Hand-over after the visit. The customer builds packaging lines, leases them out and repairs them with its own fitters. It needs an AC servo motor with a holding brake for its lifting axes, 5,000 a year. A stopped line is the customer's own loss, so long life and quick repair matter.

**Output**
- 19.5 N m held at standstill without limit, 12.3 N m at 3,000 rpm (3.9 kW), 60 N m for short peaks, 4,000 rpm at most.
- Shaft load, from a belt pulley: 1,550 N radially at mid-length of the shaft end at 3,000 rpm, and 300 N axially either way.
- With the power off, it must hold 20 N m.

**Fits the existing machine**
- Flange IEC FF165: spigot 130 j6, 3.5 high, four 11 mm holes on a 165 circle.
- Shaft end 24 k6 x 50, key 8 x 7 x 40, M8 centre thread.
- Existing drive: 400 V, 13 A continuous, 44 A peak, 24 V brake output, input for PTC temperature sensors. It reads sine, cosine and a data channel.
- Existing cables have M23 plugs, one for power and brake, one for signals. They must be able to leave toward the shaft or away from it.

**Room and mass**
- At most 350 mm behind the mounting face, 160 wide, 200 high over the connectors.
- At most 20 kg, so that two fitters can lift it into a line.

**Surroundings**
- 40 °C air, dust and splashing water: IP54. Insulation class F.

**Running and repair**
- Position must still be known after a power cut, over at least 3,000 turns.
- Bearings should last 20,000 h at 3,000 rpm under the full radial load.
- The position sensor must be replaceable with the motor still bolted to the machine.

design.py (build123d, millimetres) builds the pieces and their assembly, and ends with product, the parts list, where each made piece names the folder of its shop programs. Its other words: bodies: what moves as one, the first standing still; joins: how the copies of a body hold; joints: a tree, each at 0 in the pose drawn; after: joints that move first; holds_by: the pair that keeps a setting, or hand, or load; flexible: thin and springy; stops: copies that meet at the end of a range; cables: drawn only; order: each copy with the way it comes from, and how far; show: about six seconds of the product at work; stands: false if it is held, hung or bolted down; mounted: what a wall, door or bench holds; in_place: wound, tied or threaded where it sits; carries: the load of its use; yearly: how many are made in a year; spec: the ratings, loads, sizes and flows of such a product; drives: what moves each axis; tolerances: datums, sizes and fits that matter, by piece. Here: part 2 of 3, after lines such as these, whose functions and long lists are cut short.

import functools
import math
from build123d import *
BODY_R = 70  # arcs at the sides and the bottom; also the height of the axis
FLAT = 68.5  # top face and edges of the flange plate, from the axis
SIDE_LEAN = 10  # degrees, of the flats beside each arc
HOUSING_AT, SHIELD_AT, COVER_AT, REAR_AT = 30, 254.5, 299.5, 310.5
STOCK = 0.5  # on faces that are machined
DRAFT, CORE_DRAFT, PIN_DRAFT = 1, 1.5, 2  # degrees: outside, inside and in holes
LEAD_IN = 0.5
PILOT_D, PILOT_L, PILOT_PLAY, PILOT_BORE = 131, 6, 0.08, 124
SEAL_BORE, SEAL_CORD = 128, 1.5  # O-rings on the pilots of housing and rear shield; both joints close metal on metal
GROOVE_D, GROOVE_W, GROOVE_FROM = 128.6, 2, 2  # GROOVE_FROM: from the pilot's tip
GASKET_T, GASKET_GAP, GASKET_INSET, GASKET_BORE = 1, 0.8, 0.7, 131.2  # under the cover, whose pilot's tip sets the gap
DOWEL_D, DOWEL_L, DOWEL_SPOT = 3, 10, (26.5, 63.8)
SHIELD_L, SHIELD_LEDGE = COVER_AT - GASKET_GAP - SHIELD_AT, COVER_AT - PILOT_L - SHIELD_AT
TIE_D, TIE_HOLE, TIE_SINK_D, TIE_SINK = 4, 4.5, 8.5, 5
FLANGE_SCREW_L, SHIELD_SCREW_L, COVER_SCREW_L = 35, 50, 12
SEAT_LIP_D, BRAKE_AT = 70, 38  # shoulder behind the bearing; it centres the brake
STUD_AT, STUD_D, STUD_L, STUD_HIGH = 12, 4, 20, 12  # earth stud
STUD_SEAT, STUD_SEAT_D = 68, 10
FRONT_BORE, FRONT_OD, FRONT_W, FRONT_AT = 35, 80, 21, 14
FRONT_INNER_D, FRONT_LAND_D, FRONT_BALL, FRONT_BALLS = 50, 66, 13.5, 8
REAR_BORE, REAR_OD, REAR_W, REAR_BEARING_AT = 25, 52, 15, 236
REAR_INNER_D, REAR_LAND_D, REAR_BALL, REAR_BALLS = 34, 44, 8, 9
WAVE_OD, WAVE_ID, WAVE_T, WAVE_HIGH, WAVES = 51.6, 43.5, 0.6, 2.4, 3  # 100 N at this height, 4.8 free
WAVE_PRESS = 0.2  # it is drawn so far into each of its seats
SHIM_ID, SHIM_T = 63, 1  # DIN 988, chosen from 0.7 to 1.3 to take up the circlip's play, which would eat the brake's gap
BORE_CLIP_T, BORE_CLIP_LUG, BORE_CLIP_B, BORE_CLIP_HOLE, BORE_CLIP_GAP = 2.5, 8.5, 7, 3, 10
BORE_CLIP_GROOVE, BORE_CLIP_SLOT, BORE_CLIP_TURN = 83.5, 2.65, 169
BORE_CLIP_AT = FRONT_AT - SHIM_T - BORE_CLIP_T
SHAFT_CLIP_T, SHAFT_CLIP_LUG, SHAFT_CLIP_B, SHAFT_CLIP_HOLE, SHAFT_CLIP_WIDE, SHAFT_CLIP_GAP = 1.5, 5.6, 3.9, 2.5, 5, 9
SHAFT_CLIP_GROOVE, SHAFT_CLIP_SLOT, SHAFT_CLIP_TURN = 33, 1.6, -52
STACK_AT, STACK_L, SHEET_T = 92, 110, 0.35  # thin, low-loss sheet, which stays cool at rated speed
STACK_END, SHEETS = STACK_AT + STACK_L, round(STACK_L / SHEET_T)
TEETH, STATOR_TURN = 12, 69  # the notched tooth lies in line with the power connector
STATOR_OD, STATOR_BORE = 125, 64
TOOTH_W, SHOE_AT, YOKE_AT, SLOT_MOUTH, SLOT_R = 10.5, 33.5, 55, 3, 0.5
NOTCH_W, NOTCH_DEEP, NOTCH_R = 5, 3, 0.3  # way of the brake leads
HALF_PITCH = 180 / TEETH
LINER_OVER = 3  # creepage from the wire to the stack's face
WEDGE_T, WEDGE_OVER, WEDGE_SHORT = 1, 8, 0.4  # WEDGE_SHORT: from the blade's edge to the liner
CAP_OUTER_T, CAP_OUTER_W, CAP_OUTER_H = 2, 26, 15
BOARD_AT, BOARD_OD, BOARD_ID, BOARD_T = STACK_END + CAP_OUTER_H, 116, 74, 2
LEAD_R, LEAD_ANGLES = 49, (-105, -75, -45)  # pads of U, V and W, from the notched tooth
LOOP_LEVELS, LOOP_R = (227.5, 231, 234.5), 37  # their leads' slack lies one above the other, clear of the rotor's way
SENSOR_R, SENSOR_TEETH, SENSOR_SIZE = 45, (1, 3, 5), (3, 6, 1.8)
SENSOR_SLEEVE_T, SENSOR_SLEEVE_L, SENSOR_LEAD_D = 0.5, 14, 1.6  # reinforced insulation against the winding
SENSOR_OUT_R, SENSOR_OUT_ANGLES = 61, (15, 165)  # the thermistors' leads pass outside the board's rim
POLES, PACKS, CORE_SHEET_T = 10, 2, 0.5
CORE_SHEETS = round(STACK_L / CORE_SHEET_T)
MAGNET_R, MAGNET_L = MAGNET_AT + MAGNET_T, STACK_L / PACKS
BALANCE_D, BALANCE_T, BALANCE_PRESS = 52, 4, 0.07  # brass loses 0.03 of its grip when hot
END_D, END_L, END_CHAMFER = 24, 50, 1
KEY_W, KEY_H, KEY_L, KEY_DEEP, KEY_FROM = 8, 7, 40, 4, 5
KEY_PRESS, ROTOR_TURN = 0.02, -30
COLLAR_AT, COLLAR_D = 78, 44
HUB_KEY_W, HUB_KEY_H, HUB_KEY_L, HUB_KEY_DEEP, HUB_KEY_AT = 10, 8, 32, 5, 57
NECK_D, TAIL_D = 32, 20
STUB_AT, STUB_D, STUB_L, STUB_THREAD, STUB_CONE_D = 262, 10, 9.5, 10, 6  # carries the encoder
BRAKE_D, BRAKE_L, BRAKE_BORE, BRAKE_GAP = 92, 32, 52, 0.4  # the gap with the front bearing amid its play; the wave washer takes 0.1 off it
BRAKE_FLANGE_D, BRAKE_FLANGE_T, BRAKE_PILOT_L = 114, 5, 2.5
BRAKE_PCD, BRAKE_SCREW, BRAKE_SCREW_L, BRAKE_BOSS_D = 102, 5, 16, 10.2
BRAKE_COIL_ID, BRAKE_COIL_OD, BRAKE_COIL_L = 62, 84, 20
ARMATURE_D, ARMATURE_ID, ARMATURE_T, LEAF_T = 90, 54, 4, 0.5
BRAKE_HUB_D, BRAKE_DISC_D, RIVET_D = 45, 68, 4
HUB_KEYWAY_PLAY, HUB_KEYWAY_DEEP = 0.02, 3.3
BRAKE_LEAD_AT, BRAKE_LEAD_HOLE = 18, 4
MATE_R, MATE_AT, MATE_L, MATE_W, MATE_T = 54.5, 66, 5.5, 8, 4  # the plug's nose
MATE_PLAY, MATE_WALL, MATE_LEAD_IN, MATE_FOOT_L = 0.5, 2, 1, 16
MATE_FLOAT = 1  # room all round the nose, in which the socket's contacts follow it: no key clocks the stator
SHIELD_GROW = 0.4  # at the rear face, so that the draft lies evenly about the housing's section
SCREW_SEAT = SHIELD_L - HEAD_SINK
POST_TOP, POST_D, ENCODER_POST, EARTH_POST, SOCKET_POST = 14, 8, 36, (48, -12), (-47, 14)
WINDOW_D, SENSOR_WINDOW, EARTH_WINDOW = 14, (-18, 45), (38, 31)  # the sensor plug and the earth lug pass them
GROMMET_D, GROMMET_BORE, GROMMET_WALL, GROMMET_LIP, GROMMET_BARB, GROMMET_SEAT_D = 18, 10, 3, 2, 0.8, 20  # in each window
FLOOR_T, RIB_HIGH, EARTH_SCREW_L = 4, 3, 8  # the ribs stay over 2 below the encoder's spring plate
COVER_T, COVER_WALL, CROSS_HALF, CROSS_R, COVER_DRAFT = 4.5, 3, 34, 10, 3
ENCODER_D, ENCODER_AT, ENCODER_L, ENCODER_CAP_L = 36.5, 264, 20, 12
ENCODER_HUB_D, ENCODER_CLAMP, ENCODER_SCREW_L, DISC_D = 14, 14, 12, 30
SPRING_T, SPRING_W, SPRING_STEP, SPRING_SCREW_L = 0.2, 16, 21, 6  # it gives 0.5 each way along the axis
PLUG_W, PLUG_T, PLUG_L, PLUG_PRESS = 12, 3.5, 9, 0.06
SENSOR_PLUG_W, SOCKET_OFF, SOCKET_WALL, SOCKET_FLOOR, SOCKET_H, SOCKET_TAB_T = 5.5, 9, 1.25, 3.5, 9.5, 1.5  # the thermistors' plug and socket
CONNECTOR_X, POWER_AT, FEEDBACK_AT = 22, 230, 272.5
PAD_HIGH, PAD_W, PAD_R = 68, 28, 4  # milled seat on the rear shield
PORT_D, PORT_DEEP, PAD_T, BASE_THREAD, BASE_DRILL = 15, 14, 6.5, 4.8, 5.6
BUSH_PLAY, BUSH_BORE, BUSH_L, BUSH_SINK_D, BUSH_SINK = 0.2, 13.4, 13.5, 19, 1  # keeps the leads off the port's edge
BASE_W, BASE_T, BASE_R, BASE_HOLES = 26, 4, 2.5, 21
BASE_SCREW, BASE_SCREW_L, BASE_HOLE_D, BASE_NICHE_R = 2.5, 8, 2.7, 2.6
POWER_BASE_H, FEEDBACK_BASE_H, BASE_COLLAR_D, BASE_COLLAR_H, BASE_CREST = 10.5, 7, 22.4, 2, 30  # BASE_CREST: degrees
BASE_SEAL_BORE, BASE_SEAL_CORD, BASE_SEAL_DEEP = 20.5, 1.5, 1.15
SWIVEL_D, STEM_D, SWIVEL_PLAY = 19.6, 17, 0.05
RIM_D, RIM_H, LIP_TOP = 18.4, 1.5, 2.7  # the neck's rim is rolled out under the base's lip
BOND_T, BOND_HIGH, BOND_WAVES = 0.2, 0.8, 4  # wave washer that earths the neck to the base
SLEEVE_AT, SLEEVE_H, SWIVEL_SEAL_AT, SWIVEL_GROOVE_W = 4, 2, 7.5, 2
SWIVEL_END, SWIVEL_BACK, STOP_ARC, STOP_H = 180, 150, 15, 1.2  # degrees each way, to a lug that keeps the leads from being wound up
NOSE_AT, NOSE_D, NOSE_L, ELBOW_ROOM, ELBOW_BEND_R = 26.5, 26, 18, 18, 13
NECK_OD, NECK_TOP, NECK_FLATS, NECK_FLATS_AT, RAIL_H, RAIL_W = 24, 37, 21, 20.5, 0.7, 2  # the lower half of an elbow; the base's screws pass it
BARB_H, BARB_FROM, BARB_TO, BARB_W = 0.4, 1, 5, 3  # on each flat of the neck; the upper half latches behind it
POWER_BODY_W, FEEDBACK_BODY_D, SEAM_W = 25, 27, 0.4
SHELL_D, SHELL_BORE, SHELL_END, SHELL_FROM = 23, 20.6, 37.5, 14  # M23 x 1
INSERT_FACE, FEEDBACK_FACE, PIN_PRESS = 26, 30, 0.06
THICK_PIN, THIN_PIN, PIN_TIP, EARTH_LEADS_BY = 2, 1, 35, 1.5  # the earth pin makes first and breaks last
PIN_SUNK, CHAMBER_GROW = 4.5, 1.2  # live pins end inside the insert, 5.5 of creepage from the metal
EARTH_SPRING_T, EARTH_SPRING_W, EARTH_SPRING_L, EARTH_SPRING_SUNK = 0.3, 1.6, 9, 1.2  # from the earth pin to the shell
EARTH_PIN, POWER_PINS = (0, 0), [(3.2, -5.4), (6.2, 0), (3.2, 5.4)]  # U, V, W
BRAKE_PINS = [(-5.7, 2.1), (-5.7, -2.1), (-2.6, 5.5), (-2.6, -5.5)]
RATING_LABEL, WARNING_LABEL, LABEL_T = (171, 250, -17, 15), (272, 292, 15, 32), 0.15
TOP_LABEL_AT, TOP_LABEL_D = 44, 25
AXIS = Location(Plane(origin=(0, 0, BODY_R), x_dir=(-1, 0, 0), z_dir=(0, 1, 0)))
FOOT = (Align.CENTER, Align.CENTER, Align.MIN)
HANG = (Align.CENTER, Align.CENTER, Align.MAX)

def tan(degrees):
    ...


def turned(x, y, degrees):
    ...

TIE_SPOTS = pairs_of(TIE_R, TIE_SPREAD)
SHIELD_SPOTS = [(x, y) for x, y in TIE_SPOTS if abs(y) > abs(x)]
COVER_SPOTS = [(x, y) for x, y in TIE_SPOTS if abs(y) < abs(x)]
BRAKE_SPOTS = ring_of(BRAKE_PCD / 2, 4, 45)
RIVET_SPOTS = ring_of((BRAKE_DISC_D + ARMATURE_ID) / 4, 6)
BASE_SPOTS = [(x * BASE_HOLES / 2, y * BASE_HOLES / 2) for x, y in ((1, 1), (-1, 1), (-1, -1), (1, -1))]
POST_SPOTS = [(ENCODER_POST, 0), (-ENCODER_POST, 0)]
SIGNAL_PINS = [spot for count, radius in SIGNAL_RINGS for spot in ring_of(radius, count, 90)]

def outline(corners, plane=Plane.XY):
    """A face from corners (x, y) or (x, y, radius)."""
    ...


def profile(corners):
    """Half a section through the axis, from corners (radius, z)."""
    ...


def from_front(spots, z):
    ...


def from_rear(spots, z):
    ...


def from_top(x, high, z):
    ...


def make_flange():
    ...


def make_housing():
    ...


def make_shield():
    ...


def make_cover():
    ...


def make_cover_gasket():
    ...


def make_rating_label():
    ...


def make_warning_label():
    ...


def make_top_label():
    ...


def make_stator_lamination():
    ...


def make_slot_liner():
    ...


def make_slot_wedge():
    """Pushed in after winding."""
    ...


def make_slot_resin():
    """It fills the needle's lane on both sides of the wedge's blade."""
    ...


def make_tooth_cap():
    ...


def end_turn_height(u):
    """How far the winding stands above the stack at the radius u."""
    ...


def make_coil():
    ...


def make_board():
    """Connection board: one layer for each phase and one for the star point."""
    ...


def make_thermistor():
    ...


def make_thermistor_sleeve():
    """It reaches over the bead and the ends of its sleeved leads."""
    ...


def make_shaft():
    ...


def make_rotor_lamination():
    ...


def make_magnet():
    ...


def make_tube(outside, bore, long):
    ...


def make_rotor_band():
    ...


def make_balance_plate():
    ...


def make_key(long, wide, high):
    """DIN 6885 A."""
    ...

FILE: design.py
# ---------------------------------------------------------------- bearings

def make_inner_ring(bore, wide, inner, land, ball, balls):
    """The inner ring with its balls, which turn with it and have no cage"""
    with BuildPart() as ring:
        add(make_tube(inner, bore, wide))
        chamfer(ring.edges().filter_by(GeomType.CIRCLE).group_by(SortBy.RADIUS)[0], 0.6)
        with Locations((0, 0, wide / 2)), PolarLocations((inner + land) / 4, balls, 180 / balls):
            Sphere(ball / 2, rotation=(0, 90, 0))
    return ring.part


def make_outer_ring(outside, wide, inner, land, ball):
    """The outer ring with its raceway and both shields."""
    lip, rim = inner / 2 + 0.05, land / 2
    face = [(rim, 2.4), (lip, 2.4), (lip, 1.5), (lip + 0.7, 1.5), (lip + 0.7, 0.5), (rim - 2, 0.5), (rim - 1.5, 1.7), (rim, 1.7), (rim, 0), (outside / 2, 0, 1)]
    with BuildPart() as ring:
        revolve(profile(face + [(r, wide - z, *edge) for r, z, *edge in reversed(face)]), Axis.Z)
        with Locations((0, 0, wide / 2)):
            Torus((inner + land) / 4, ball / 2 + 0.02, mode=Mode.SUBTRACT)
    return ring.part


def make_wave_washer(outside, bore, thick, high, waves):
    wave = (high - thick) / 2 + WAVE_PRESS
    with BuildPart() as washer:
        rims = [Edge.make_spline([(*turned(d / 2, 0, a), wave + wave * math.cos(math.radians(waves * a))) for a in range(0, 360, 5)], periodic=True) for d in (bore, outside)]
        extrude(Face.make_surface_from_curves(*rims), amount=thick, dir=(0, 0, 1))
    return washer.part


def make_shim():
    return make_tube(FRONT_OD - 0.2, SHIM_ID, SHIM_T)


def make_bore_circlip():
    outer = BORE_CLIP_GROOVE / 2
    reach, across = outer - BORE_CLIP_LUG + BORE_CLIP_HOLE, BORE_CLIP_GAP / 2 + BORE_CLIP_HOLE
    turn = math.asin(across / reach)
    with BuildPart() as ring:
        with BuildSketch() as flat:
            Circle(outer + BORE_CLIP_B)
            with Locations((0, -0.2 * BORE_CLIP_B)):
                Circle(outer - 0.8 * BORE_CLIP_B, mode=Mode.SUBTRACT)  # the ring thins toward its lugs
            with Locations(Location((0, 0, 0), (0, 0, math.degrees(turn)))):
                with Locations((-BORE_CLIP_GAP / 4, -outer)):
                    Rectangle(2 * BORE_CLIP_HOLE + BORE_CLIP_GAP / 2, 2 * BORE_CLIP_LUG)
            mirror(about=Plane.YZ)
            Circle(outer, mode=Mode.INTERSECT)
            Rectangle(BORE_CLIP_GAP, 2 * outer, align=(Align.CENTER, Align.MAX), mode=Mode.SUBTRACT)
            fillet(flat.vertices(), 0.2 * BORE_CLIP_B)
            with Locations([(side * across, -reach * math.cos(turn)) for side in (-1, 1)]):
                Circle(BORE_CLIP_HOLE / 2, mode=Mode.SUBTRACT)
        extrude(amount=BORE_CLIP_T)
    return ring.part


def make_shaft_circlip():
    inner, across = SHAFT_CLIP_GROOVE / 2, (SHAFT_CLIP_GAP + SHAFT_CLIP_WIDE) / 2
    with BuildPart() as ring:
        with BuildSketch() as flat:
            with Locations((0, 0.2 * SHAFT_CLIP_B)):
                Circle(inner + 0.8 * SHAFT_CLIP_B)  # the ring thins toward its lugs
            with Locations((-across, -0.6 * inner), (across, -0.6 * inner)):
                Rectangle(SHAFT_CLIP_WIDE, inner + SHAFT_CLIP_LUG, align=(Align.CENTER, Align.MAX))
            Circle(inner + SHAFT_CLIP_LUG, mode=Mode.INTERSECT)
            Circle(inner, mode=Mode.SUBTRACT)
            Rectangle(SHAFT_CLIP_GAP, inner + 2 * SHAFT_CLIP_LUG, align=(Align.CENTER, Align.MAX), mode=Mode.SUBTRACT)
            fillet(flat.vertices(), 0.15 * SHAFT_CLIP_B)
            down = math.sqrt((inner + SHAFT_CLIP_LUG - SHAFT_CLIP_HOLE) ** 2 - across**2)
            with Locations((-across, -down), (across, -down)):
                Circle(SHAFT_CLIP_HOLE / 2, mode=Mode.SUBTRACT)
        extrude(amount=SHAFT_CLIP_T)
    return ring.part


# ---------------------------------------------------------------- brake

def make_brake_body():
    """Two poles round the coil's pocket, with the ring magnet between them."""
    pocket = BRAKE_L - BRAKE_COIL_L
    with BuildPart() as body:
        revolve(profile([(BRAKE_BORE / 2, -BRAKE_PILOT_L), (SEAT_LIP_D / 2 - LEAD_IN, -BRAKE_PILOT_L), (SEAT_LIP_D / 2 - 0.02, LEAD_IN - BRAKE_PILOT_L), (SEAT_LIP_D / 2 - 0.02, 0), (BRAKE_FLANGE_D / 2, 0),
                         (BRAKE_FLANGE_D / 2, BRAKE_FLANGE_T), (BRAKE_D / 2, BRAKE_FLANGE_T), (BRAKE_D / 2, BRAKE_L), (BRAKE_COIL_OD / 2, BRAKE_L), (BRAKE_COIL_OD / 2, pocket),
                         (BRAKE_COIL_ID / 2, pocket), (BRAKE_COIL_ID / 2, BRAKE_L), (BRAKE_BORE / 2, BRAKE_L)]), Axis.Z)
        with Locations(from_rear(BRAKE_SPOTS, BRAKE_FLANGE_T)):
            Hole(5.5 / 2, BRAKE_FLANGE_T)
        with BuildSketch(Plane.YZ.rotated((0, 0, STATOR_TURN)).offset(BRAKE_COIL_OD / 2 - 1)):
            with Locations((0, BRAKE_LEAD_AT)):
                Circle(BRAKE_LEAD_HOLE / 2)
        extrude(amount=BRAKE_D - BRAKE_COIL_OD, mode=Mode.SUBTRACT)
    return body.part


def mate_section(grow=0.0):
    """The nose of the brake's plug; one corner is cut off as its key."""
    u, v, key = MATE_T / 2 + grow, MATE_W / 2 + grow, 1.5
    return outline([(MATE_R - u, -v), (MATE_R + u, -v), (MATE_R + u, v - key), (MATE_R + u - key, v), (MATE_R - u, v)])


def make_brake_plug():
    """On the side of the brake's body; its two contacts are left out"""
    with BuildPart() as plug:
        with BuildSketch():
            Rectangle(MATE_R + MATE_T / 2 + 1, MATE_W + 2 * MATE_WALL, align=(Align.MIN, Align.CENTER))
            Circle(BRAKE_D / 2, mode=Mode.SUBTRACT)
        extrude(amount=-MATE_FOOT_L)
        extrude(mate_section(), amount=MATE_L, dir=(0, 0, 1))
        chamfer(plug.faces().sort_by(Axis.Z)[-1].edges(), MATE_LEAD_IN / 2)
    return plug.part


def make_brake_socket():
    """It lies on the outer wall of a tooth cap and stands on the stack with two legs; its two floating contacts are left out"""
    cap_end, stack, back = STACK_AT - CAP_OUTER_H - MATE_AT, STACK_AT - MATE_AT, YOKE_AT + CAP_OUTER_T
    wide = MATE_W + 2 * (MATE_FLOAT + MATE_WALL)
    with BuildPart() as socket:
        with Locations((MATE_R, 0, MATE_PLAY)):
            Box(2 * (back + MATE_WALL - MATE_R), wide, cap_end - MATE_PLAY, align=FOOT)
        with Locations([(back + MATE_WALL / 2, side * (wide - MATE_WALL) / 2, cap_end) for side in (1, -1)]):
            Box(MATE_WALL, MATE_WALL, stack - cap_end, align=FOOT)
        extrude(mate_section(MATE_FLOAT), amount=MATE_L + MATE_PLAY, dir=(0, 0, 1), mode=Mode.SUBTRACT)
        chamfer(socket.faces().sort_by(Axis.Z)[0].inner_wires()[0].edges(), MATE_LEAD_IN)
    return socket.part


def make_brake_coil():
    return make_tube(BRAKE_COIL_OD, BRAKE_COIL_ID, BRAKE_COIL_L - 1)


def make_brake_armature():
    with BuildPart() as armature:
        add(make_tube(ARMATURE_D, ARMATURE_ID, ARMATURE_T))
        with Locations(from_rear(RIVET_SPOTS[::2], ARMATURE_T)):
            Cylinder(RIVET_D / 2, 3 * LEAF_T, align=FOOT)
        with Locations(from_rear(RIVET_SPOTS[1::2], ARMATURE_T)):
            Hole(RIVET_D / 2 + 1, 4 * LEAF_T)
    return armature.part


def make_brake_spring():
    """Fast to armature and hub by turns: stiff round the axis, soft along it."""
    with BuildPart() as spring:
        add(make_tube(BRAKE_DISC_D, ARMATURE_ID, LEAF_T))
        with Locations(from_rear(RIVET_SPOTS, LEAF_T)):
            Hole((RIVET_D - PIN_PRESS) / 2, LEAF_T)
    return spring.part


def make_brake_hub():
    """A transition fit: its key carries the torque, and it lies between bearing and collar. It goes on the shaft with its armature, rear end first."""
    front, disc, end = FRONT_AT + FRONT_W - BRAKE_AT, BRAKE_L + BRAKE_GAP + ARMATURE_T + LEAF_T, COLLAR_AT - BRAKE_AT
    half = (HUB_KEY_W + HUB_KEYWAY_PLAY) / 2
    with BuildPart() as hub:
        revolve(profile([(FRONT_BORE / 2, front), (BRAKE_HUB_D / 2 - LEAD_IN, front), (BRAKE_HUB_D / 2, front + LEAD_IN), (BRAKE_HUB_D / 2, disc), (BRAKE_DISC_D / 2, disc), (BRAKE_DISC_D / 2, end),
                         (FRONT_BORE / 2 + 1, end), (FRONT_BORE / 2, end - 1)]), Axis.Z)
        # keyway, with a lead-in
        flank = [(half, front), (half, end - 1), (half + 1, end)]
        extrude(outline(flank + [(-y, z) for y, z in reversed(flank)], Plane.YZ), amount=FRONT_BORE / 2 + HUB_KEYWAY_DEEP, dir=(1, 0, 0), mode=Mode.SUBTRACT)
        with Locations(from_rear(RIVET_SPOTS[1::2], disc)):
            Cylinder(RIVET_D / 2, 3 * LEAF_T, align=HANG)
        with Locations(from_front(RIVET_SPOTS[::2], disc)):
            Hole(RIVET_D / 2 + 0.5, 4 * LEAF_T)
    return hub.part


# ---------------------------------------------------------------- encoder

ENCODER_BOARD_T = 1.2
SOCKET_AT = ENCODER_L + ENCODER_BOARD_T + 3.5  # middle of the plug, along the axis


def make_encoder_body():
    with BuildPart() as body:
        revolve(profile([(ENCODER_HUB_D / 2 + 0.05, 0), (ENCODER_D / 2 - 1, 0), (ENCODER_D / 2, 1), (ENCODER_D / 2, ENCODER_L), (DISC_D / 2 + 1.5, ENCODER_L), (DISC_D / 2 + 1.5, ENCODER_L - 5), (ENCODER_HUB_D / 2 + 0.05, ENCODER_L - 5)]), Axis.Z)
    return body.part


def make_encoder_shaft():
    """Hollow, with the code disc."""
    front, disc, end = STUB_AT - ENCODER_AT, ENCODER_L - 3, ENCODER_L + 2
    with BuildPart() as shaft:
        revolve(profile([(STUB_D / 2 + LEAD_IN, front), (ENCODER_HUB_D / 2, front), (ENCODER_HUB_D / 2, disc), (DISC_D / 2, disc), (DISC_D / 2, disc + 1), (STUB_D / 2 + 0.5, disc + 1), (STUB_D / 2 + 0.5, end), (4, end),
                         (4, front + ENCODER_CLAMP), (TIE_HOLE / 2, front + ENCODER_CLAMP), (TIE_HOLE / 2, front + STUB_L + 0.5), (STUB_D / 2, front + STUB_L + 0.5), (STUB_D / 2, front + LEAD_IN)]), Axis.Z)
    return shaft.part


def make_encoder_board():
    """With its scanning chip, its processor and a keyed socket."""
    with BuildPart() as board:
        add(make_tube(ENCODER_D - 2.5, ENCODER_HUB_D - 1, ENCODER_BOARD_T))
        with Locations((0, -11.5, 0)):
            Box(6, 4, 1.4, align=HANG)
        with Locations((-11, -3, ENCODER_BOARD_T), (11, -3, ENCODER_BOARD_T), (0, -11.5, ENCODER_BOARD_T)):
            Box(6, 6, 1.2, align=FOOT)
        with Locations((0, 11.5, ENCODER_BOARD_T)):
            Box(PLUG_W + 2, 7, 6.5, align=FOOT)
        with Locations(Location((0, 10, SOCKET_AT - ENCODER_L), (-90, 0, 0))):
            add(make_plug(PLUG_W, PLUG_PRESS), mode=Mode.SUBTRACT)
    return board.part


def make_encoder_cap():
    with BuildPart() as cap:
        revolve(profile([(ENCODER_D / 2 - 1.2, 0), (ENCODER_D / 2, 0), (ENCODER_D / 2, ENCODER_CAP_L, 1.5), (4.5, ENCODER_CAP_L), (4.5, ENCODER_CAP_L - 1.2), (ENCODER_D / 2 - 1.2, ENCODER_CAP_L - 1.2)]), Axis.Z)
        with Locations((0, ENCODER_D / 2, ENCODER_BOARD_T)):
            Box(PLUG_W + 3, 8, 7, align=FOOT, mode=Mode.SUBTRACT)
    return cap.part


def make_encoder_spring():
    """Stiff round the axis, soft along it."""
    rise, tip = SHIELD_AT + POST_TOP - ENCODER_AT, ENCODER_POST + 5
    half = [(SPRING_STEP + SPRING_T, -SPRING_T, 2 * SPRING_T), (SPRING_STEP + SPRING_T, rise, SPRING_T), (tip, rise, 0), (tip, rise + SPRING_T, 0), (SPRING_STEP, rise + SPRING_T, 2 * SPRING_T), (SPRING_STEP, 0, SPRING_T)]
    with BuildPart() as spring:
        extrude(profile(half + [(-x, z, r) for x, z, r in reversed(half)]), amount=SPRING_W / 2, both=True)
        Cylinder(ENCODER_D / 2 - 2, SPRING_T, align=HANG)
        Cylinder(TAIL_D / 2 + 1, SPRING_T, align=HANG, mode=Mode.SUBTRACT)
        with BuildSketch(Plane.XY.offset(rise)):
            with Locations(POST_SPOTS):
                SlotOverall(8, 3.2, rotation=90)
        extrude(amount=SPRING_T, mode=Mode.SUBTRACT)
    return spring.part


def make_plug(wide, less=0.0):
    with BuildPart() as plug:
        Box(wide - less, PLUG_T - less, PLUG_L, align=FOOT)
        with Locations((wide / 6, -PLUG_T / 2, 0)):
            Box(2, 1.2, PLUG_L, align=FOOT)  # key
    return plug.part


def make_sensor_socket():
    """Screwed to a post by its tab; its mouth faces the cover."""
    wide = SENSOR_PLUG_W + 2 * SOCKET_WALL
    with BuildPart() as socket:
        with BuildSketch():
            Circle(wide / 2)
            Rectangle(wide, SOCKET_OFF, align=(Align.CENTER, Align.MIN))
            Circle(3.2 / 2, mode=Mode.SUBTRACT)
        extrude(amount=SOCKET_TAB_T)
        with Locations((0, SOCKET_OFF, 0)):
            Box(wide, PLUG_T + 3 * SOCKET_WALL, SOCKET_H, align=FOOT)
        with Locations((0, SOCKET_OFF, SOCKET_FLOOR)):
            add(make_plug(SENSOR_PLUG_W, PLUG_PRESS), mode=Mode.SUBTRACT)
    return socket.part


# ---------------------------------------------------------------- connectors: z is the swivel, the nose points to -y

NOSE = Plane(origin=(0, 0, NOSE_AT), x_dir=(1, 0, 0), z_dir=(0, -1, 0))


def sector(inner, outer, middle, arc, z, high):
    """A piece of a ring, so many degrees long."""
    with BuildPart() as piece:
        revolve(outline([(inner, z), (outer, z), (outer, z + high), (inner, z + high)], Plane.XZ.rotated((0, 0, middle - arc / 2))), Axis.Z, arc)
    return piece.part


def make_base(high):
    top, bore, lip = high + BASE_COLLAR_H, SWIVEL_D / 2, STEM_D / 2 + SWIVEL_PLAY
    with BuildPart() as base:
        with BuildSketch():
            RectangleRounded(BASE_W, BASE_W, BASE_R)
        extrude(amount=high)
        # each side rises to a crest between the niches of two screws
        crest = BASE_W / 2 - 0.5
        revolve(profile([(crest, high), (crest + 4, high - 4 * tan(BASE_CREST)), (BASE_W, high - 4 * tan(BASE_CREST)), (BASE_W, high)]), Axis.Z, mode=Mode.SUBTRACT)
        with BuildSketch(Plane.XY.offset(BASE_T)):
            with GridLocations(BASE_W, BASE_W, 2, 2):
                RectangleRounded(BASE_W - BASE_HOLES + 2 * BASE_NICHE_R, BASE_W - BASE_HOLES + 2 * BASE_NICHE_R, BASE_NICHE_R)
        extrude(amount=high, mode=Mode.SUBTRACT)
        with Locations(from_rear(BASE_SPOTS, BASE_T)):
            Hole(BASE_HOLE_D / 2, BASE_T)
        with Locations((0, 0, high)):
            Cylinder(BASE_COLLAR_D / 2, BASE_COLLAR_H, align=FOOT)
        # bore with its lip, groove of the base seal, and the stop's lug
        revolve(profile([(0, 0), (RIM_D / 2 + 0.2, 0), (RIM_D / 2 + 0.2, RIM_H), (lip, RIM_H), (lip, LIP_TOP), (bore, LIP_TOP), (bore, top - 0.3), (bore + 0.3, top), (0, top)]), Axis.Z, mode=Mode.SUBTRACT)
        add(make_tube(BASE_SEAL_BORE + 2 * BASE_SEAL_CORD + 0.5, BASE_SEAL_BORE - 0.5, BASE_SEAL_DEEP), mode=Mode.SUBTRACT)
        add(sector(bore + 0.3, BASE_COLLAR_D / 2, 0, STOP_ARC, top, STOP_H))
    return base.part


def neck_form(shoulder, way_in=0.0):
    """What an elbow's lower half takes up above its base; with way_in, also the room that it needs as the upper half slides on from the front."""
    flat, rail = NECK_FLATS / 2, NECK_FLATS / 2 + RAIL_H
    side = [(NECK_OD, shoulder), (NECK_OD, NECK_FLATS_AT), (flat, NECK_FLATS_AT), (flat, NOSE_AT - RAIL_W / 2), (rail, NOSE_AT - RAIL_W / 2), (rail, NOSE_AT + RAIL_W / 2), (flat, NOSE_AT + RAIL_W / 2), (flat, NECK_TOP, 5)]
    low = NOSE_AT - ELBOW_ROOM / 2
    with BuildPart() as form:
        with BuildSketch(Plane.XY.offset(shoulder)):
            Circle(NECK_OD / 2)
            if way_in:
                Rectangle(NECK_OD, way_in, align=(Align.CENTER, Align.MIN))
        extrude(amount=NECK_TOP - shoulder)
        extrude(profile(side + [(-x, *rest) for x, *rest in reversed(side)]), amount=NECK_OD, both=True, mode=Mode.INTERSECT)
        extrude(outline([(-NECK_OD / 2 - 1, low - 1), (-4, low + 6), (-4, NECK_TOP), (-NECK_OD / 2 - 1, NECK_TOP)], Plane.YZ), amount=NECK_OD, both=True, mode=Mode.SUBTRACT)
        barb = [(flat, BARB_FROM), (flat + BARB_H, BARB_TO - 1), (flat + BARB_H, BARB_TO)]
        extrude(outline(barb + [(-x, y) for x, y in reversed(barb)], Plane.XY.offset(NOSE_AT + RAIL_W)), amount=BARB_W, dir=(0, 0, 1))
    return form.part


@functools.cache
def elbow_room():
    """The way of the leads, round at its inner corner, and the seat of the shell"""
    r, seat, bend_at = ELBOW_ROOM / 2, (SHELL_D - PIN_PRESS) / 2, NOSE_AT - ELBOW_BEND_R - 1
    with BuildPart() as room:
        with Locations(NOSE.location):
            add(revolve(profile([(0, -r), (r, -r, r - 2), (r, SHELL_FROM), (seat, SHELL_FROM), (seat, SHELL_FROM + NOSE_L), (0, SHELL_FROM + NOSE_L)]), Axis.Z, mode=Mode.PRIVATE))
        Cylinder(PORT_D / 2, NOSE_AT, align=FOOT)
        with BuildSketch(Plane.XY.offset(bend_at)):
            Circle(PORT_D / 2 - 0.2)
        revolve(axis=Axis((0, -ELBOW_BEND_R, bend_at), (1, 0, 0)), revolution_arc=90)
    return room.part


def make_neck(base_high, way):
    """The lower half of an elbow, which turns in its base; way is the sense in which it turns half round."""
    shoulder, stem, land = base_high + BASE_COLLAR_H + SWIVEL_PLAY, STEM_D / 2, SWIVEL_D / 2 - SWIVEL_PLAY
    grooves = [corner for start, wide, floor in ((SLEEVE_AT, SLEEVE_H, stem), (SWIVEL_SEAL_AT - SWIVEL_GROOVE_W / 2, SWIVEL_GROOVE_W, stem + 0.1))
               for corner in ((land, start), (floor, start), (floor, start + wide), (land, start + wide))]
    with BuildPart() as neck:
        add(neck_form(shoulder))
        # the stem with its rolled rim, the grooves of sleeve and seal, and the track of the stop's lug
        revolve(profile([(0, 0.2), (RIM_D / 2, 0.2, 0.6), (RIM_D / 2, RIM_H), (stem, RIM_H), (stem, LIP_TOP + BOND_HIGH), (land, LIP_TOP + BOND_HIGH), *grooves, (land, shoulder), (0, shoulder)]), Axis.Z)
        add(sector(land + 0.2, BASE_COLLAR_D / 2 + 0.1, way * (SWIVEL_BACK - SWIVEL_END) / 2, SWIVEL_END + SWIVEL_BACK + STOP_ARC, shoulder, STOP_H + 0.1), mode=Mode.SUBTRACT)
        add(elbow_room(), mode=Mode.SUBTRACT)
    return neck.part


def make_power_elbow():
    """The upper half: it slides over the neck's rails and latches; the thin seal between the halves is left out"""
    half = POWER_BODY_W / 2
    with BuildPart() as elbow:
        extrude(outline([(-half, -half, half - 0.5), (half, -half, half - 0.5), (half, half + 1.5, 8), (-half, half + 1.5, 8)], NOSE.offset(1 - half)), amount=half + NOSE_L - 4)
        fillet(elbow.faces().sort_by(Axis.Y)[-1].edges(), 1.5)
        # the curved seam on each cheek
        for side in (1, -1):
            with BuildSketch(Plane.YZ.offset(side * half)):
                with BuildLine():
                    seam = ThreePointArc((half - 2, NOSE_AT + 6), (half - 5, NOSE_AT + 0.5), (0, NOSE_AT - 3))
                SlotArc(seam, SEAM_W)
            extrude(amount=2 * SEAM_W, both=True, mode=Mode.SUBTRACT)
        with BuildSketch(NOSE.offset(NOSE_L - 4)):
            Circle(NOSE_D / 2 + 0.6)
        extrude(amount=4)
        fillet(elbow.faces().sort_by(Axis.Y)[0].edges(), 0.8)
        # the latches that join the two halves
        with Locations((0, -5, NOSE_AT - 2)):
            Box(NOSE_D + 0.4, 5, 11)
        add(neck_form(POWER_BASE_H, NECK_OD), mode=Mode.SUBTRACT)
        add(elbow_room(), mode=Mode.SUBTRACT)
    return elbow.part


def make_feedback_elbow():
    """The upper half, which latches like that of the power connector."""
    foot, top = FEEDBACK_BASE_H + BASE_COLLAR_H + 1, NOSE_AT + NOSE_D / 2
    with BuildPart() as elbow:
        with BuildSketch(Plane.XY.offset(foot)):
            with Locations((0, -1)):
                SlotOverall(FEEDBACK_BODY_D + 2, FEEDBACK_BODY_D, rotation=90)
        extrude(amount=top - foot)
        fillet(elbow.edges().group_by(Axis.Z)[-1], 2)
        fillet(elbow.edges().group_by(Axis.Z)[0], 3)
        with BuildSketch(NOSE):
            Circle(NOSE_D / 2 - 0.3)
        extrude(amount=NOSE_L)
        fillet(elbow.edges().sort_by(Axis.Y)[0], 0.8)
        # the pip that marks the top of the nose
        with Locations((0, 3 - NOSE_L, top - 1.5)):
            Cone(1.4, 0.8, 2.2, align=FOOT)
        add(neck_form(FEEDBACK_BASE_H, NECK_OD), mode=Mode.SUBTRACT)
        add(elbow_room(), mode=Mode.SUBTRACT)
    return elbow.part


def make_shell():
    """The M23 x 1 thread, with a run-out and a collar behind it; z runs toward the mouth."""
    r, collar = SHELL_D / 2, NOSE_L + 3
    with BuildPart() as shell:
        revolve(profile([(SHELL_BORE / 2, SHELL_FROM), (r, SHELL_FROM), (r, NOSE_L), (r + 0.4, NOSE_L), (r + 0.4, collar), (r - 0.6, collar), (r - 0.6, collar + 1.5), (r, collar + 1.5),
                         (r, SHELL_END - 2.5), (r - 0.5, SHELL_END - 2), (r - 0.5, SHELL_END), (SHELL_BORE / 2, SHELL_END)]), Axis.Z)
    return shell.part


def make_insert(face, skirt, pins, earthed=False):
    with BuildPart() as insert:
        with Locations((0, 0, SHELL_FROM)):
            Cylinder((SHELL_BORE + PIN_PRESS) / 2, skirt - SHELL_FROM, align=FOOT)
        with Locations((0, 0, face)):
            Cylinder(SHELL_BORE / 2 - 1.3, skirt - face, align=FOOT, mode=Mode.SUBTRACT)
        with Locations((0, SHELL_BORE / 2 - 1.2, face)):
            Box(1.6, 1.6, skirt - face, align=FOOT)  # key
        for d, spots in pins:
            with Locations(from_rear(spots, face)):
                Hole((d - PIN_PRESS) / 2, face - SHELL_FROM)
            with Locations(from_front(spots, SHELL_FROM)):
                Hole((d + CHAMBER_GROW) / 2, PIN_SUNK)
        if earthed:
            with Locations((*EARTH_PIN, face)):
                Hole((THICK_PIN - PIN_PRESS) / 2, face - SHELL_FROM)
            # the bed of the earth spring
            with Locations((*EARTH_PIN, SHELL_FROM)):
                Cylinder(THICK_PIN, EARTH_SPRING_T, align=FOOT, mode=Mode.SUBTRACT)
                Box(SHELL_BORE, EARTH_SPRING_W, EARTH_SPRING_T, align=(Align.MAX, Align.CENTER, Align.MIN), mode=Mode.SUBTRACT)
            with Locations((-SHELL_BORE / 2, 0, SHELL_FROM)):
                Box(2 * EARTH_SPRING_SUNK, EARTH_SPRING_W, EARTH_SPRING_L + 1, align=FOOT, mode=Mode.SUBTRACT)
    return insert.part


def make_pin(d, start=SHELL_FROM + PIN_SUNK, tip=PIN_TIP):
    with BuildPart() as pin:
        with Locations((0, 0, start)):
            Cylinder(d / 2, tip - start, align=FOOT)
        fillet(pin.edges().sort_by(Axis.Z)[-1], 0.4 * d)
    return pin.part


def make_earth_spring():
    """Its eye grips the earth pin, and its bowed leg is drawn 0.2 into the shell"""
    bed, crest, t = EARTH_SPRING_SUNK - SHELL_BORE / 2, -SHELL_BORE / 2 - 0.2, EARTH_SPRING_T
    leg = [(bed, SHELL_FROM + 1), (crest + t, SHELL_FROM + (EARTH_SPRING_L + 1) / 2), (bed, SHELL_FROM + EARTH_SPRING_L)]
    with BuildPart() as spring:
        extrude(profile([(0, SHELL_FROM), (0, SHELL_FROM + t), (bed, SHELL_FROM + t), *leg, *[(x - t, z) for x, z in reversed(leg)], (bed - t, SHELL_FROM)]), amount=EARTH_SPRING_W / 2, both=True)
        with Locations((0, 0, SHELL_FROM)):
            Cylinder(THICK_PIN, t, align=FOOT)
            Cylinder((THICK_PIN - PIN_PRESS) / 2, t, align=FOOT, mode=Mode.SUBTRACT)
    return spring.part


def make_port_bush():
    """Its collar lies shut in under the connector's base"""
    bore, body, collar = BUSH_BORE / 2, (PORT_D - BUSH_PLAY) / 2, (BUSH_SINK_D - BUSH_PLAY) / 2
    with BuildPart() as bush:
        revolve(profile([(bore, -BUSH_L, 0.3), (body, -BUSH_L, 0.3), (body, -BUSH_SINK), (collar, -BUSH_SINK), (collar, -BUSH_PLAY), (bore, -BUSH_PLAY, 0.5)]), Axis.Z)
    return bush.part


def make_friction_sleeve():
    """Squeezed between stem and base"""
    return make_tube(SWIVEL_D, STEM_D - 0.3, SLEEVE_H)

# ---------------------------------------------------------------- standard parts

def make_o_ring(bore, cord):
    with BuildPart() as ring:
        Torus((bore + cord) / 2, cord / 2)
    return ring.part


def make_grommet():
    """A flange before the wall, which reaches from z = 0 up, and a barb behind it"""
    bore, neck, rim, edge, top = GROMMET_BORE / 2, WINDOW_D / 2, GROMMET_D / 2, 0.4 * GROMMET_LIP, GROMMET_WALL + GROMMET_LIP
    with BuildPart() as grommet:
        revolve(profile([(bore, -GROMMET_LIP, edge / 2), (rim, -GROMMET_LIP, edge), (rim, 0, edge), (neck, 0), (neck, GROMMET_WALL), (neck + GROMMET_BARB, GROMMET_WALL),
                         (neck - 0.5, top), (bore, top, edge / 2)]), Axis.Z)
    return grommet.part


def make_cap_screw(d, long):
    """ISO 4762."""
    head, key = {2.5: (4.5, 2), 3: (5.5, 2.5), 4: (7, 3), 5: (8.5, 4)}[d]
    with BuildPart() as screw:
        revolve(profile([(0, -long), (0.38 * d, -long), (d / 2, 0.12 * d - long), (d / 2, 0), (head / 2, 0), (head / 2, 0.9 * d), (0.45 * head, d), (0, d)]), Axis.Z)
        with BuildSketch(Plane.XY.offset(d)):
            RegularPolygon(key / 2, 6, major_radius=False)
        extrude(amount=-0.55 * d, mode=Mode.SUBTRACT)
    return screw.part


def make_stud():
    with BuildPart() as stud:
        Cylinder(STUD_D / 2, STUD_L, align=HANG)
        chamfer(stud.edges().sort_by(Axis.Z)[0], 0.48)
    return stud.part


NUT_H, NUT_FLATS, WASHER_T, LOCK_WASHER_T = 3.2, 7, 0.8, 0.5


def make_nut():
    """ISO 4032, M4."""
    with BuildPart() as nut:
        with BuildSketch():
            RegularPolygon(NUT_FLATS / 2, 6, major_radius=False)
        extrude(amount=NUT_H)
        revolve(profile([(2, 0), (NUT_FLATS / 2, 0), (4.1, 0.45), (4.1, NUT_H - 0.45), (NUT_FLATS / 2, NUT_H), (2, NUT_H)]), Axis.Z, mode=Mode.INTERSECT)
    return nut.part


def make_washer():
    """ISO 7089, M4."""
    return make_tube(9, 4.3, WASHER_T)


def make_lock_washer():
    """DIN 137, M4, pressed flat."""
    return make_tube(9, 4.3, LOCK_WASHER_T)


def make_dowel():
    """ISO 2338."""
    with BuildPart() as dowel:
        Cylinder(DOWEL_D / 2, DOWEL_L, align=FOOT)
        chamfer(dowel.edges().filter_by(GeomType.CIRCLE), 0.3)
    return dowel.part


LUG_T, LUG_NECK, LUG_END, LUG_BARREL = 0.8, 7.8, 18.3, 4


def make_earth_lug():
    """Crimp ring terminal M4"""
    with BuildPart() as lug:
        with BuildSketch():
            Circle(8.5 / 2)
            Rectangle(LUG_NECK, 3.4, align=(Align.MIN, Align.CENTER))
            Circle(4.3 / 2, mode=Mode.SUBTRACT)
        extrude(amount=LUG_T)
        with BuildSketch(Plane.YZ.offset(LUG_NECK - 0.8)):
            with Locations((0, LUG_BARREL / 2)):
                Circle(LUG_BARREL / 2 + 0.4)
                Circle(1.35, mode=Mode.SUBTRACT)
        extrude(amount=LUG_END - LUG_NECK + 0.8)
    return lug.part


# ---------------------------------------------------------------- places

def at(z, turn=0.0):
    """On the axis, z behind the mounting face."""
    return AXIS * Location((0, 0, z), (0, 0, turn))


def spot(x, y, z):
    return [-x, z, BODY_R + y]


POWER = Location(spot(CONNECTOR_X, FLAT, POWER_AT))
FEEDBACK = Location(spot(-CONNECTOR_X, PAD_HIGH, FEEDBACK_AT))
STUD = Location(spot(0, STUD_SEAT, STUD_AT))
TOOTH_TURNS = [STATOR_TURN + 2 * HALF_PITCH * k for k in range(TEETH)]
SENSOR_SEAT = Location((SENSOR_R, 0, end_turn_height(SENSOR_R)), (0, -HALF_PITCH, 0)) * Pos(0, 0, SENSOR_SIZE[2] / 2 + SENSOR_SLEEVE_T)
SOCKET_SEAT = AXIS * Location((*SOCKET_POST, SHIELD_AT + POST_TOP))
SEAL_FROM_FACE = GROOVE_FROM + GROOVE_W / 2 - PILOT_L


def warning_place():
    """On the flat above the rear shield's side line."""
    _, far, low, _ = WARNING_LABEL
    grow = SHIELD_GROW - (SHIELD_AT + SHIELD_L + STOCK - far) * tan(DRAFT)
    x = (BODY_R + grow) / math.cos(math.radians(SIDE_LEAN)) - low * tan(SIDE_LEAN)
    out = Vector(math.cos(math.radians(SIDE_LEAN)), -tan(DRAFT), math.sin(math.radians(SIDE_LEAN)))
    return Location(Plane(origin=spot(-x, low, far), x_dir=(tan(DRAFT) / math.cos(math.radians(SIDE_LEAN)), 1, 0), z_dir=out))


if __name__ == "__main__":
    stator_sheet, rotor_sheet, liner, cap, coil, magnet = make_stator_lamination(), make_rotor_lamination(), make_slot_liner(), make_tooth_cap(), make_coil(), make_magnet()
    wedge, resin, thermistor_sleeve = make_slot_wedge(), make_slot_resin(), make_thermistor_sleeve()
    body_seal, base_seal, swivel_seal = make_o_ring(SEAL_BORE, SEAL_CORD), make_o_ring(BASE_SEAL_BORE, BASE_SEAL_CORD), make_o_ring(STEM_D, 1.5)
    bond_washer = make_wave_washer(SWIVEL_D - 0.2, STEM_D + 0.3, BOND_T, BOND_HIGH, BOND_WAVES)
    flange_screw, shield_screw, cover_screw = (make_cap_screw(TIE_D, long) for long in (FLANGE_SCREW_L, SHIELD_SCREW_L, COVER_SCREW_L))
    brake_screw, base_screw, spring_screw = make_cap_screw(BRAKE_SCREW, BRAKE_SCREW_L), make_cap_screw(BASE_SCREW, BASE_SCREW_L), make_cap_screw(3, SPRING_SCREW_L)
    balance, thermistor, dowel, nut, washer = make_balance_plate(), make_thermistor(), make_dowel(), make_nut(), make_washer()
    shell, sleeve, bush, grommet, thick_pin, thin_pin = make_shell(), make_friction_sleeve(), make_port_bush(), make_grommet(), make_pin(THICK_PIN), make_pin(THIN_PIN)
    rotor = at(0, ROTOR_TURN)
    assembly = Compound(children=[
        at(0) * make_flange(),  # Flange-1
        at(HOUSING_AT) * make_housing(),  # Housing-1
        at(SHIELD_AT) * make_shield(),  # Rear shield-1
        at(COVER_AT) * make_cover(),  # Cover-1
        at(HOUSING_AT + SEAL_FROM_FACE) * body_seal,  # Flange seal-1
        at(SHIELD_AT + SEAL_FROM_FACE) * body_seal,  # Shield seal-1
        at(COVER_AT - GASKET_T) * make_cover_gasket(),  # Cover gasket-1
        *[AXIS * place * dowel for z in (HOUSING_AT, SHIELD_AT) for place in from_rear([DOWEL_SPOT], z - DOWEL_L / 2)],  # Dowel
        *[AXIS * place * flange_screw for place in from_front(TIE_SPOTS, TIE_SINK)],  # Flange screw
        *[AXIS * place * shield_screw for place in from_rear(SHIELD_SPOTS, SHIELD_AT + SCREW_SEAT)],  # Shield screw
        *[AXIS * place * cover_screw for place in from_rear(COVER_SPOTS, COVER_AT + COVER_T)],  # Cover screw
        *[at(STACK_AT + k * STACK_L / SHEETS, STATOR_TURN) * stator_sheet for k in range(SHEETS)],  # Stator lamination
        *[at(STACK_AT - LINER_OVER, turn) * liner for turn in TOOTH_TURNS],  # Slot liner
        *[at(STACK_AT, turn) * Rot(180, 0, 0) * cap for turn in TOOTH_TURNS],  # Tooth cap
        *[at(STACK_END, turn) * cap for turn in TOOTH_TURNS],  # Tooth cap
        *[at(STACK_AT, turn) * coil for turn in TOOTH_TURNS],  # Coil
        *[at(STACK_AT - WEDGE_OVER, turn) * wedge for turn in TOOTH_TURNS],  # Slot wedge
        *[at(STACK_AT, turn) * resin for turn in TOOTH_TURNS],  # Slot resin
        *[at(STACK_END, TOOTH_TURNS[k]) * SENSOR_SEAT * thermistor for k in SENSOR_TEETH],  # Thermistor
        *[at(STACK_END, TOOTH_TURNS[k]) * SENSOR_SEAT * thermistor_sleeve for k in SENSOR_TEETH],  # Thermistor sleeve
        at(BOARD_AT, STATOR_TURN) * make_board(),  # Connection board-1
        at(MATE_AT, STATOR_TURN) * make_brake_socket(),  # Brake socket-1
        rotor * make_shaft(),  # Shaft-1
        *[at(STACK_AT + k * CORE_SHEET_T, ROTOR_TURN) * rotor_sheet for k in range(CORE_SHEETS)],  # Rotor lamination
        *[at(STACK_AT + pack * MAGNET_L, ROTOR_TURN + 360 * k / POLES) * magnet for pack in range(PACKS) for k in range(POLES)],  # Magnet
        at(STACK_AT) * make_rotor_band(),  # Rotor band-1
        *[at(z) * balance for z in (STACK_AT - BALANCE_T, STACK_END)],  # Balance plate
        rotor * Location((END_D / 2 - KEY_DEEP, 0, KEY_FROM + KEY_L / 2 - END_L), (0, 90, 0)) * make_key(KEY_L, KEY_W, KEY_H),  # Output key-1
        rotor * Location((FRONT_BORE / 2 - HUB_KEY_DEEP, 0, HUB_KEY_AT), (0, 90, 0)) * make_key(HUB_KEY_L, HUB_KEY_W, HUB_KEY_H),  # Brake key-1
        at(FRONT_AT) * make_inner_ring(FRONT_BORE, FRONT_W, FRONT_INNER_D, FRONT_LAND_D, FRONT_BALL, FRONT_BALLS),  # Front bearing inner-1
        at(FRONT_AT) * make_outer_ring(FRONT_OD, FRONT_W, FRONT_INNER_D, FRONT_LAND_D, FRONT_BALL),  # Front bearing outer-1
        at(FRONT_AT - SHIM_T) * make_shim(),  # Bearing shim-1
        at(BORE_CLIP_AT, BORE_CLIP_TURN) * make_bore_circlip(),  # Bore circlip-1
        at(FRONT_AT - SHAFT_CLIP_T, SHAFT_CLIP_TURN) * make_shaft_circlip(),  # Shaft circlip-1
        at(REAR_BEARING_AT) * make_inner_ring(REAR_BORE, REAR_W, REAR_INNER_D, REAR_LAND_D, REAR_BALL, REAR_BALLS),  # Rear bearing inner-1
        at(REAR_BEARING_AT) * make_outer_ring(REAR_OD, REAR_W, REAR_INNER_D, REAR_LAND_D, REAR_BALL),  # Rear bearing outer-1
        at(REAR_BEARING_AT + REAR_W - WAVE_PRESS) * make_wave_washer(WAVE_OD, WAVE_ID, WAVE_T, WAVE_HIGH, WAVES),  # Wave washer-1
        at(BRAKE_AT) * make_brake_body(),  # Brake body-1
        at(BRAKE_AT + BRAKE_L - BRAKE_COIL_L) * make_brake_coil(),  # Brake coil-1
        at(MATE_AT, STATOR_TURN) * make_brake_plug(),  # Brake plug-1
        at(BRAKE_AT + BRAKE_L + BRAKE_GAP, ROTOR_TURN) * make_brake_armature(),  # Brake armature-1
        at(BRAKE_AT + BRAKE_L + BRAKE_GAP + ARMATURE_T, ROTOR_TURN) * make_brake_spring(),  # Brake spring-1
        at(BRAKE_AT, ROTOR_TURN) * make_brake_hub(),  # Brake hub-1
        *[AXIS * place * brake_screw for place in from_rear(BRAKE_SPOTS, BRAKE_AT + BRAKE_FLANGE_T)],  # Brake screw
        at(ENCODER_AT) * make_encoder_body(),  # Encoder body-1
        at(ENCODER_AT) * make_encoder_shaft(),  # Encoder shaft-1
        at(ENCODER_AT) * make_encoder_spring(),  # Encoder spring plate-1
        at(ENCODER_AT + ENCODER_L) * make_encoder_board(),  # Encoder board-1
        at(ENCODER_AT + ENCODER_L) * make_encoder_cap(),  # Encoder cap-1
        AXIS * from_top(0, 10, ENCODER_AT + SOCKET_AT) * make_plug(PLUG_W),  # Encoder plug-1
        at(STUB_AT + ENCODER_CLAMP) * make_cap_screw(4, ENCODER_SCREW_L),  # Encoder screw-1
        *[AXIS * place * spring_screw for place in from_rear(POST_SPOTS, SHIELD_AT + POST_TOP + SPRING_T)],  # Spring plate screw
        SOCKET_SEAT * make_sensor_socket(),  # Sensor socket-1
        SOCKET_SEAT * Pos(0, 0, SOCKET_TAB_T) * spring_screw,  # Socket screw-1
        SOCKET_SEAT * Pos(0, SOCKET_OFF, SOCKET_FLOOR) * make_plug(SENSOR_PLUG_W),  # Sensor plug-1
        AXIS * Location((*EARTH_POST, SHIELD_AT + POST_TOP), (0, 0, 90)) * make_earth_lug(),  # Earth lug-1
        AXIS * Location((*EARTH_POST, SHIELD_AT + POST_TOP + LUG_T)) * make_lock_washer(),  # Earth lock washer-1
        AXIS * Location((*EARTH_POST, SHIELD_AT + POST_TOP + LUG_T + LOCK_WASHER_T)) * make_cap_screw(4, EARTH_SCREW_L),  # Earth screw-1
        *[AXIS * place * grommet for place in from_rear([SENSOR_WINDOW, EARTH_WINDOW], SHIELD_AT - STOCK)],  # Grommet
        POWER * make_base(POWER_BASE_H),  # Power base-1
        POWER * Pos(0, 0, LIP_TOP - WAVE_PRESS) * bond_washer,  # Power bond washer-1
        POWER * Pos(0, 0, SLEEVE_AT) * sleeve,  # Power friction sleeve-1
        POWER * Pos(0, 0, SWIVEL_SEAL_AT) * swivel_seal,  # Power swivel seal-1
        POWER * make_neck(POWER_BASE_H, -1),  # Power neck-1
        POWER * make_power_elbow(),  # Power elbow-1
        POWER * NOSE.location * shell,  # Power shell-1
        POWER * NOSE.location * make_insert(INSERT_FACE, SHELL_END, [(THICK_PIN, POWER_PINS), (THIN_PIN, BRAKE_PINS)], earthed=True),  # Power insert-1
        POWER * NOSE.location * Pos(*EARTH_PIN) * make_pin(THICK_PIN, SHELL_FROM, PIN_TIP + EARTH_LEADS_BY),  # Earth pin-1
        POWER * NOSE.location * Pos(*EARTH_PIN) * make_earth_spring(),  # Earth spring-1
        *[POWER * NOSE.location * Pos(x, y) * thick_pin for x, y in POWER_PINS],  # Power pin
        *[POWER * NOSE.location * Pos(x, y) * thin_pin for x, y in BRAKE_PINS],  # Brake pin
        FEEDBACK * make_base(FEEDBACK_BASE_H),  # Feedback base-1
        FEEDBACK * Pos(0, 0, LIP_TOP - WAVE_PRESS) * bond_washer,  # Feedback bond washer-1
        FEEDBACK * Pos(0, 0, SLEEVE_AT) * sleeve,  # Feedback friction sleeve-1
        FEEDBACK * Pos(0, 0, SWIVEL_SEAL_AT) * swivel_seal,  # Feedback swivel seal-1
        FEEDBACK * make_neck(FEEDBACK_BASE_H, 1),  # Feedback neck-1
        FEEDBACK * make_feedback_elbow(),  # Feedback elbow-1
        FEEDBACK * NOSE.location * shell,  # Feedback shell-1
        FEEDBACK * NOSE.location * make_insert(FEEDBACK_FACE, FEEDBACK_FACE + 2, [(THIN_PIN, SIGNAL_PINS)]),  # Feedback insert-1
        *[FEEDBACK * NOSE.location * Pos(x, y) * thin_pin for x, y in SIGNAL_PINS],  # Signal pin
        *[base * bush for base in (POWER, FEEDBACK)],  # Port bush
        *[base * Pos(0, 0, 0.57) * base_seal for base in (POWER, FEEDBACK)],  # Base seal
        *[base * Pos(x, y, BASE_T) * base_screw for base in (POWER, FEEDBACK) for x, y in BASE_SPOTS],  # Base screw
        STUD * Pos(0, 0, STUD_HIGH) * make_stud(),  # Earth stud-1
        *[STUD * Location((0, 0, z), (0, 0, turn)) * nut for z, turn in ((0, 0), (NUT_H + 2 * WASHER_T, 30))],  # Earth nut
        *[STUD * Pos(0, 0, NUT_H + k * WASHER_T) * washer for k in range(2)],  # Earth washer
        AXIS * make_rating_label(),  # Rating label-1
        warning_place() * make_warning_label(),  # Warning label-1
        Location(spot(0, FLAT, TOP_LABEL_AT)) * make_top_label(),  # Top label-1
    ])


# ---------------------------------------------------------------- leads

def lead(d, finish, corners, swivel=None):
    """A lead through corners, bent at a little over three diameters. What lies above a connector's base turns with its elbow."""
    radius, points = 3.2 * d, [Vector(c) for c in corners]
    ways = [(b - a).normalized() for a, b in zip(points, points[1:])]
    through = [(points[0], ways[0])]
    for corner, before, after in zip(points[1:], ways, ways[1:]):
        half = before.get_angle(after) / 2
        back = radius * tan(half)
        middle = corner + (after - before).normalized() * (math.hypot(radius, back) - radius)
        through += [(corner - before * back, before), (middle, (before + after).normalized()), (corner + after * back, after)]
    through.append((points[-1], ways[-1]))
    return {"d": d, "finish": finish, "through": [[swivel if swivel and p.Z > BODY_R + FLAT + SLEEVE_AT else "frame", list(p), list(way)] for p, way in through]}


def to_pin(base, pin, below, sunk=PIN_SUNK):
    """Corners from below a connector's port up to the back of one of its pins."""
    x, y, z = base.position
    across, back = 0.8 * pin[0], 0.8 * pin[1]
    return [(x + across, y + back, z - below), (x + across, y + back, z + NOSE_AT + pin[1]), (x + pin[0], y - SHELL_FROM - sunk, z + NOSE_AT + pin[1])]


def on_stator(radius, angle, z):
    return spot(*turned(radius, 0, STATOR_TURN + angle), z)


def phase_lead(angle, pin, loop_at, finish):
    """It lies in a loop behind the board, which lets its pin be drawn out of the connector's neck."""
    rise = to_pin(POWER, pin, 36)
    loop = [on_stator(LEAD_R, angle, loop_at), on_stator(BOARD_OD / 2, angle - 26, loop_at), on_stator(LOOP_R, angle - 42, loop_at)]
    back = [on_stator(LOOP_R, a, loop_at) for a in range(angle - 10, -40, 30)]
    return lead(2.6, finish, [on_stator(LEAD_R, angle, BOARD_AT + BOARD_T), *loop, *back, *rise], "power elbow")


def brake_tail(side, finish):
    """From the brake's coil to its plug."""
    return lead(1.4, finish, [on_stator(d / 2, side, BRAKE_AT + BRAKE_LEAD_AT) for d in (BRAKE_COIL_OD, BRAKE_D)])


def brake_lead(side, pin, finish):
    """From the brake's socket; it is laid in the open notch before the stack goes into the housing, and has a loop behind the board."""
    notch, back, rise = STATOR_OD / 2 - NOTCH_DEEP + 1.1, YOKE_AT + CAP_OUTER_T + 1, to_pin(POWER, pin, 22)
    behind, loop = BOARD_AT + BOARD_T + 2.5, LEAD_R - 2 - side
    return lead(1.4, finish, [on_stator(back, side, STACK_AT - CAP_OUTER_H), on_stator(back, side, STACK_AT - 11), on_stator(notch, side, STACK_AT - 3), on_stator(notch, side, behind),
                              on_stator(loop, side, behind), on_stator(loop, -24, behind), on_stator(loop + 9, -24, rise[0][1]), *rise], "power elbow")


def earth_lead():
    """Long enough to be led through the rear shield before that is pushed home."""
    barrel, bow, rise = SHIELD_AT + POST_TOP + LUG_BARREL / 2, SHIELD_AT + 36, to_pin(POWER, EARTH_PIN, 30, 0)
    x, y = EARTH_POST
    return lead(2.6, "green plastic", [spot(x, y + LUG_END - 4, barrel), spot(x, y + 26, barrel), spot(x, y + 26, bow), spot(*EARTH_WINDOW, bow), spot(*EARTH_WINDOW, POWER_AT + 8), *rise], "power elbow")


def over_tooth(tooth, across):
    """In line with a thermistor on that tooth, so far from the tooth's middle."""
    return list((at(STACK_END, TOOTH_TURNS[tooth]) * SENSOR_SEAT * Pos(0, across)).position)


def sensor_link(first, second):
    """From one thermistor over the next end turn to the following one."""
    end, slot = SENSOR_SIZE[1] / 2, SENSOR_SEAT.position.X * tan(HALF_PITCH)
    return lead(SENSOR_LEAD_D, "white plastic", [over_tooth(first, end), over_tooth(first, slot), over_tooth(second, -slot), over_tooth(second, -end)])


def sensor_lead(tooth, way, angle):
    """Round the board's rim and through the rear shield to the sensor plug, with a loop under the cover."""
    end, slot, high = SENSOR_SIZE[1] / 2, SENSOR_SEAT.position.X * tan(HALF_PITCH), STACK_END + SENSOR_SEAT.position.Z
    window, riser, plug = ((x - 1.3 * way, y + way * off) for (x, y), off in ((SENSOR_WINDOW, 1), ((-33, 38), 1), ((SOCKET_POST[0], SOCKET_POST[1] + SOCKET_OFF), 0)))
    low, bow = SHIELD_AT + 11, SHIELD_AT + 37 + way
    along = [on_stator(SENSOR_OUT_R, a, POWER_AT) for a in range(angle, SENSOR_OUT_ANGLES[0] + 60, -30) or [angle]]
    return lead(SENSOR_LEAD_D, "white plastic", [over_tooth(tooth, way * end), over_tooth(tooth, way * slot), on_stator(SENSOR_OUT_R, angle, high), *along, spot(*window, POWER_AT + 4),
                                                 spot(*window, low), spot(*riser, low), spot(*riser, bow), spot(*plug, bow), spot(*plug, SHIELD_AT + POST_TOP + SOCKET_FLOOR + PLUG_L)])


def sensor_tail(side, pin):
    """From the sensor socket to a signal pin."""
    x, y, under, rise = SOCKET_POST[0] + side, SOCKET_POST[1] + SOCKET_OFF, SHIELD_AT + POST_TOP - 5, to_pin(FEEDBACK, pin, 34)
    return lead(1, "white plastic", [spot(x, y, SHIELD_AT + POST_TOP), spot(x, y, under + side), spot(x + 14, y - side, under + side), *rise], "feedback elbow")


def encoder_lead():
    plug = ENCODER_AT + SOCKET_AT
    return lead(3.6, "grey plastic", [spot(0, 10 + PLUG_L, plug), spot(0, 28, plug), *to_pin(FEEDBACK, (0, 0), 20, 0)], "feedback elbow")


# ---------------------------------------------------------------- product

def copies(name, count, first=1):
    return [f"{name}-{k}" for k in range(first, first + count)]


def one(*names):
    return [f"{name}-1" for name in names]


def unit(name, **pieces):
    return {piece.replace("_", " "): {"bought": name, "material": material, "finish": finish, "grams": grams, **dict(*more)} for piece, (material, finish, grams, *more) in pieces.items()}


def fit(d, z, size):
    """The band of a diameter about the axis, on its size as drawn."""
    return {"at": [0, d / 2, z], "size": size}


def put(names, way, travel):
    return {"put": names, "from": way, "travel": travel}


FRONT, REAR, UP = [0, -1, 0], [0, 1, 0], [0, 0, 1]
PAINT, SPRINGY = "#3f444a paint", {"flexible": True}
BRAKE = "permanent-magnet holding brake 23 N m, 24 V 24 W: "
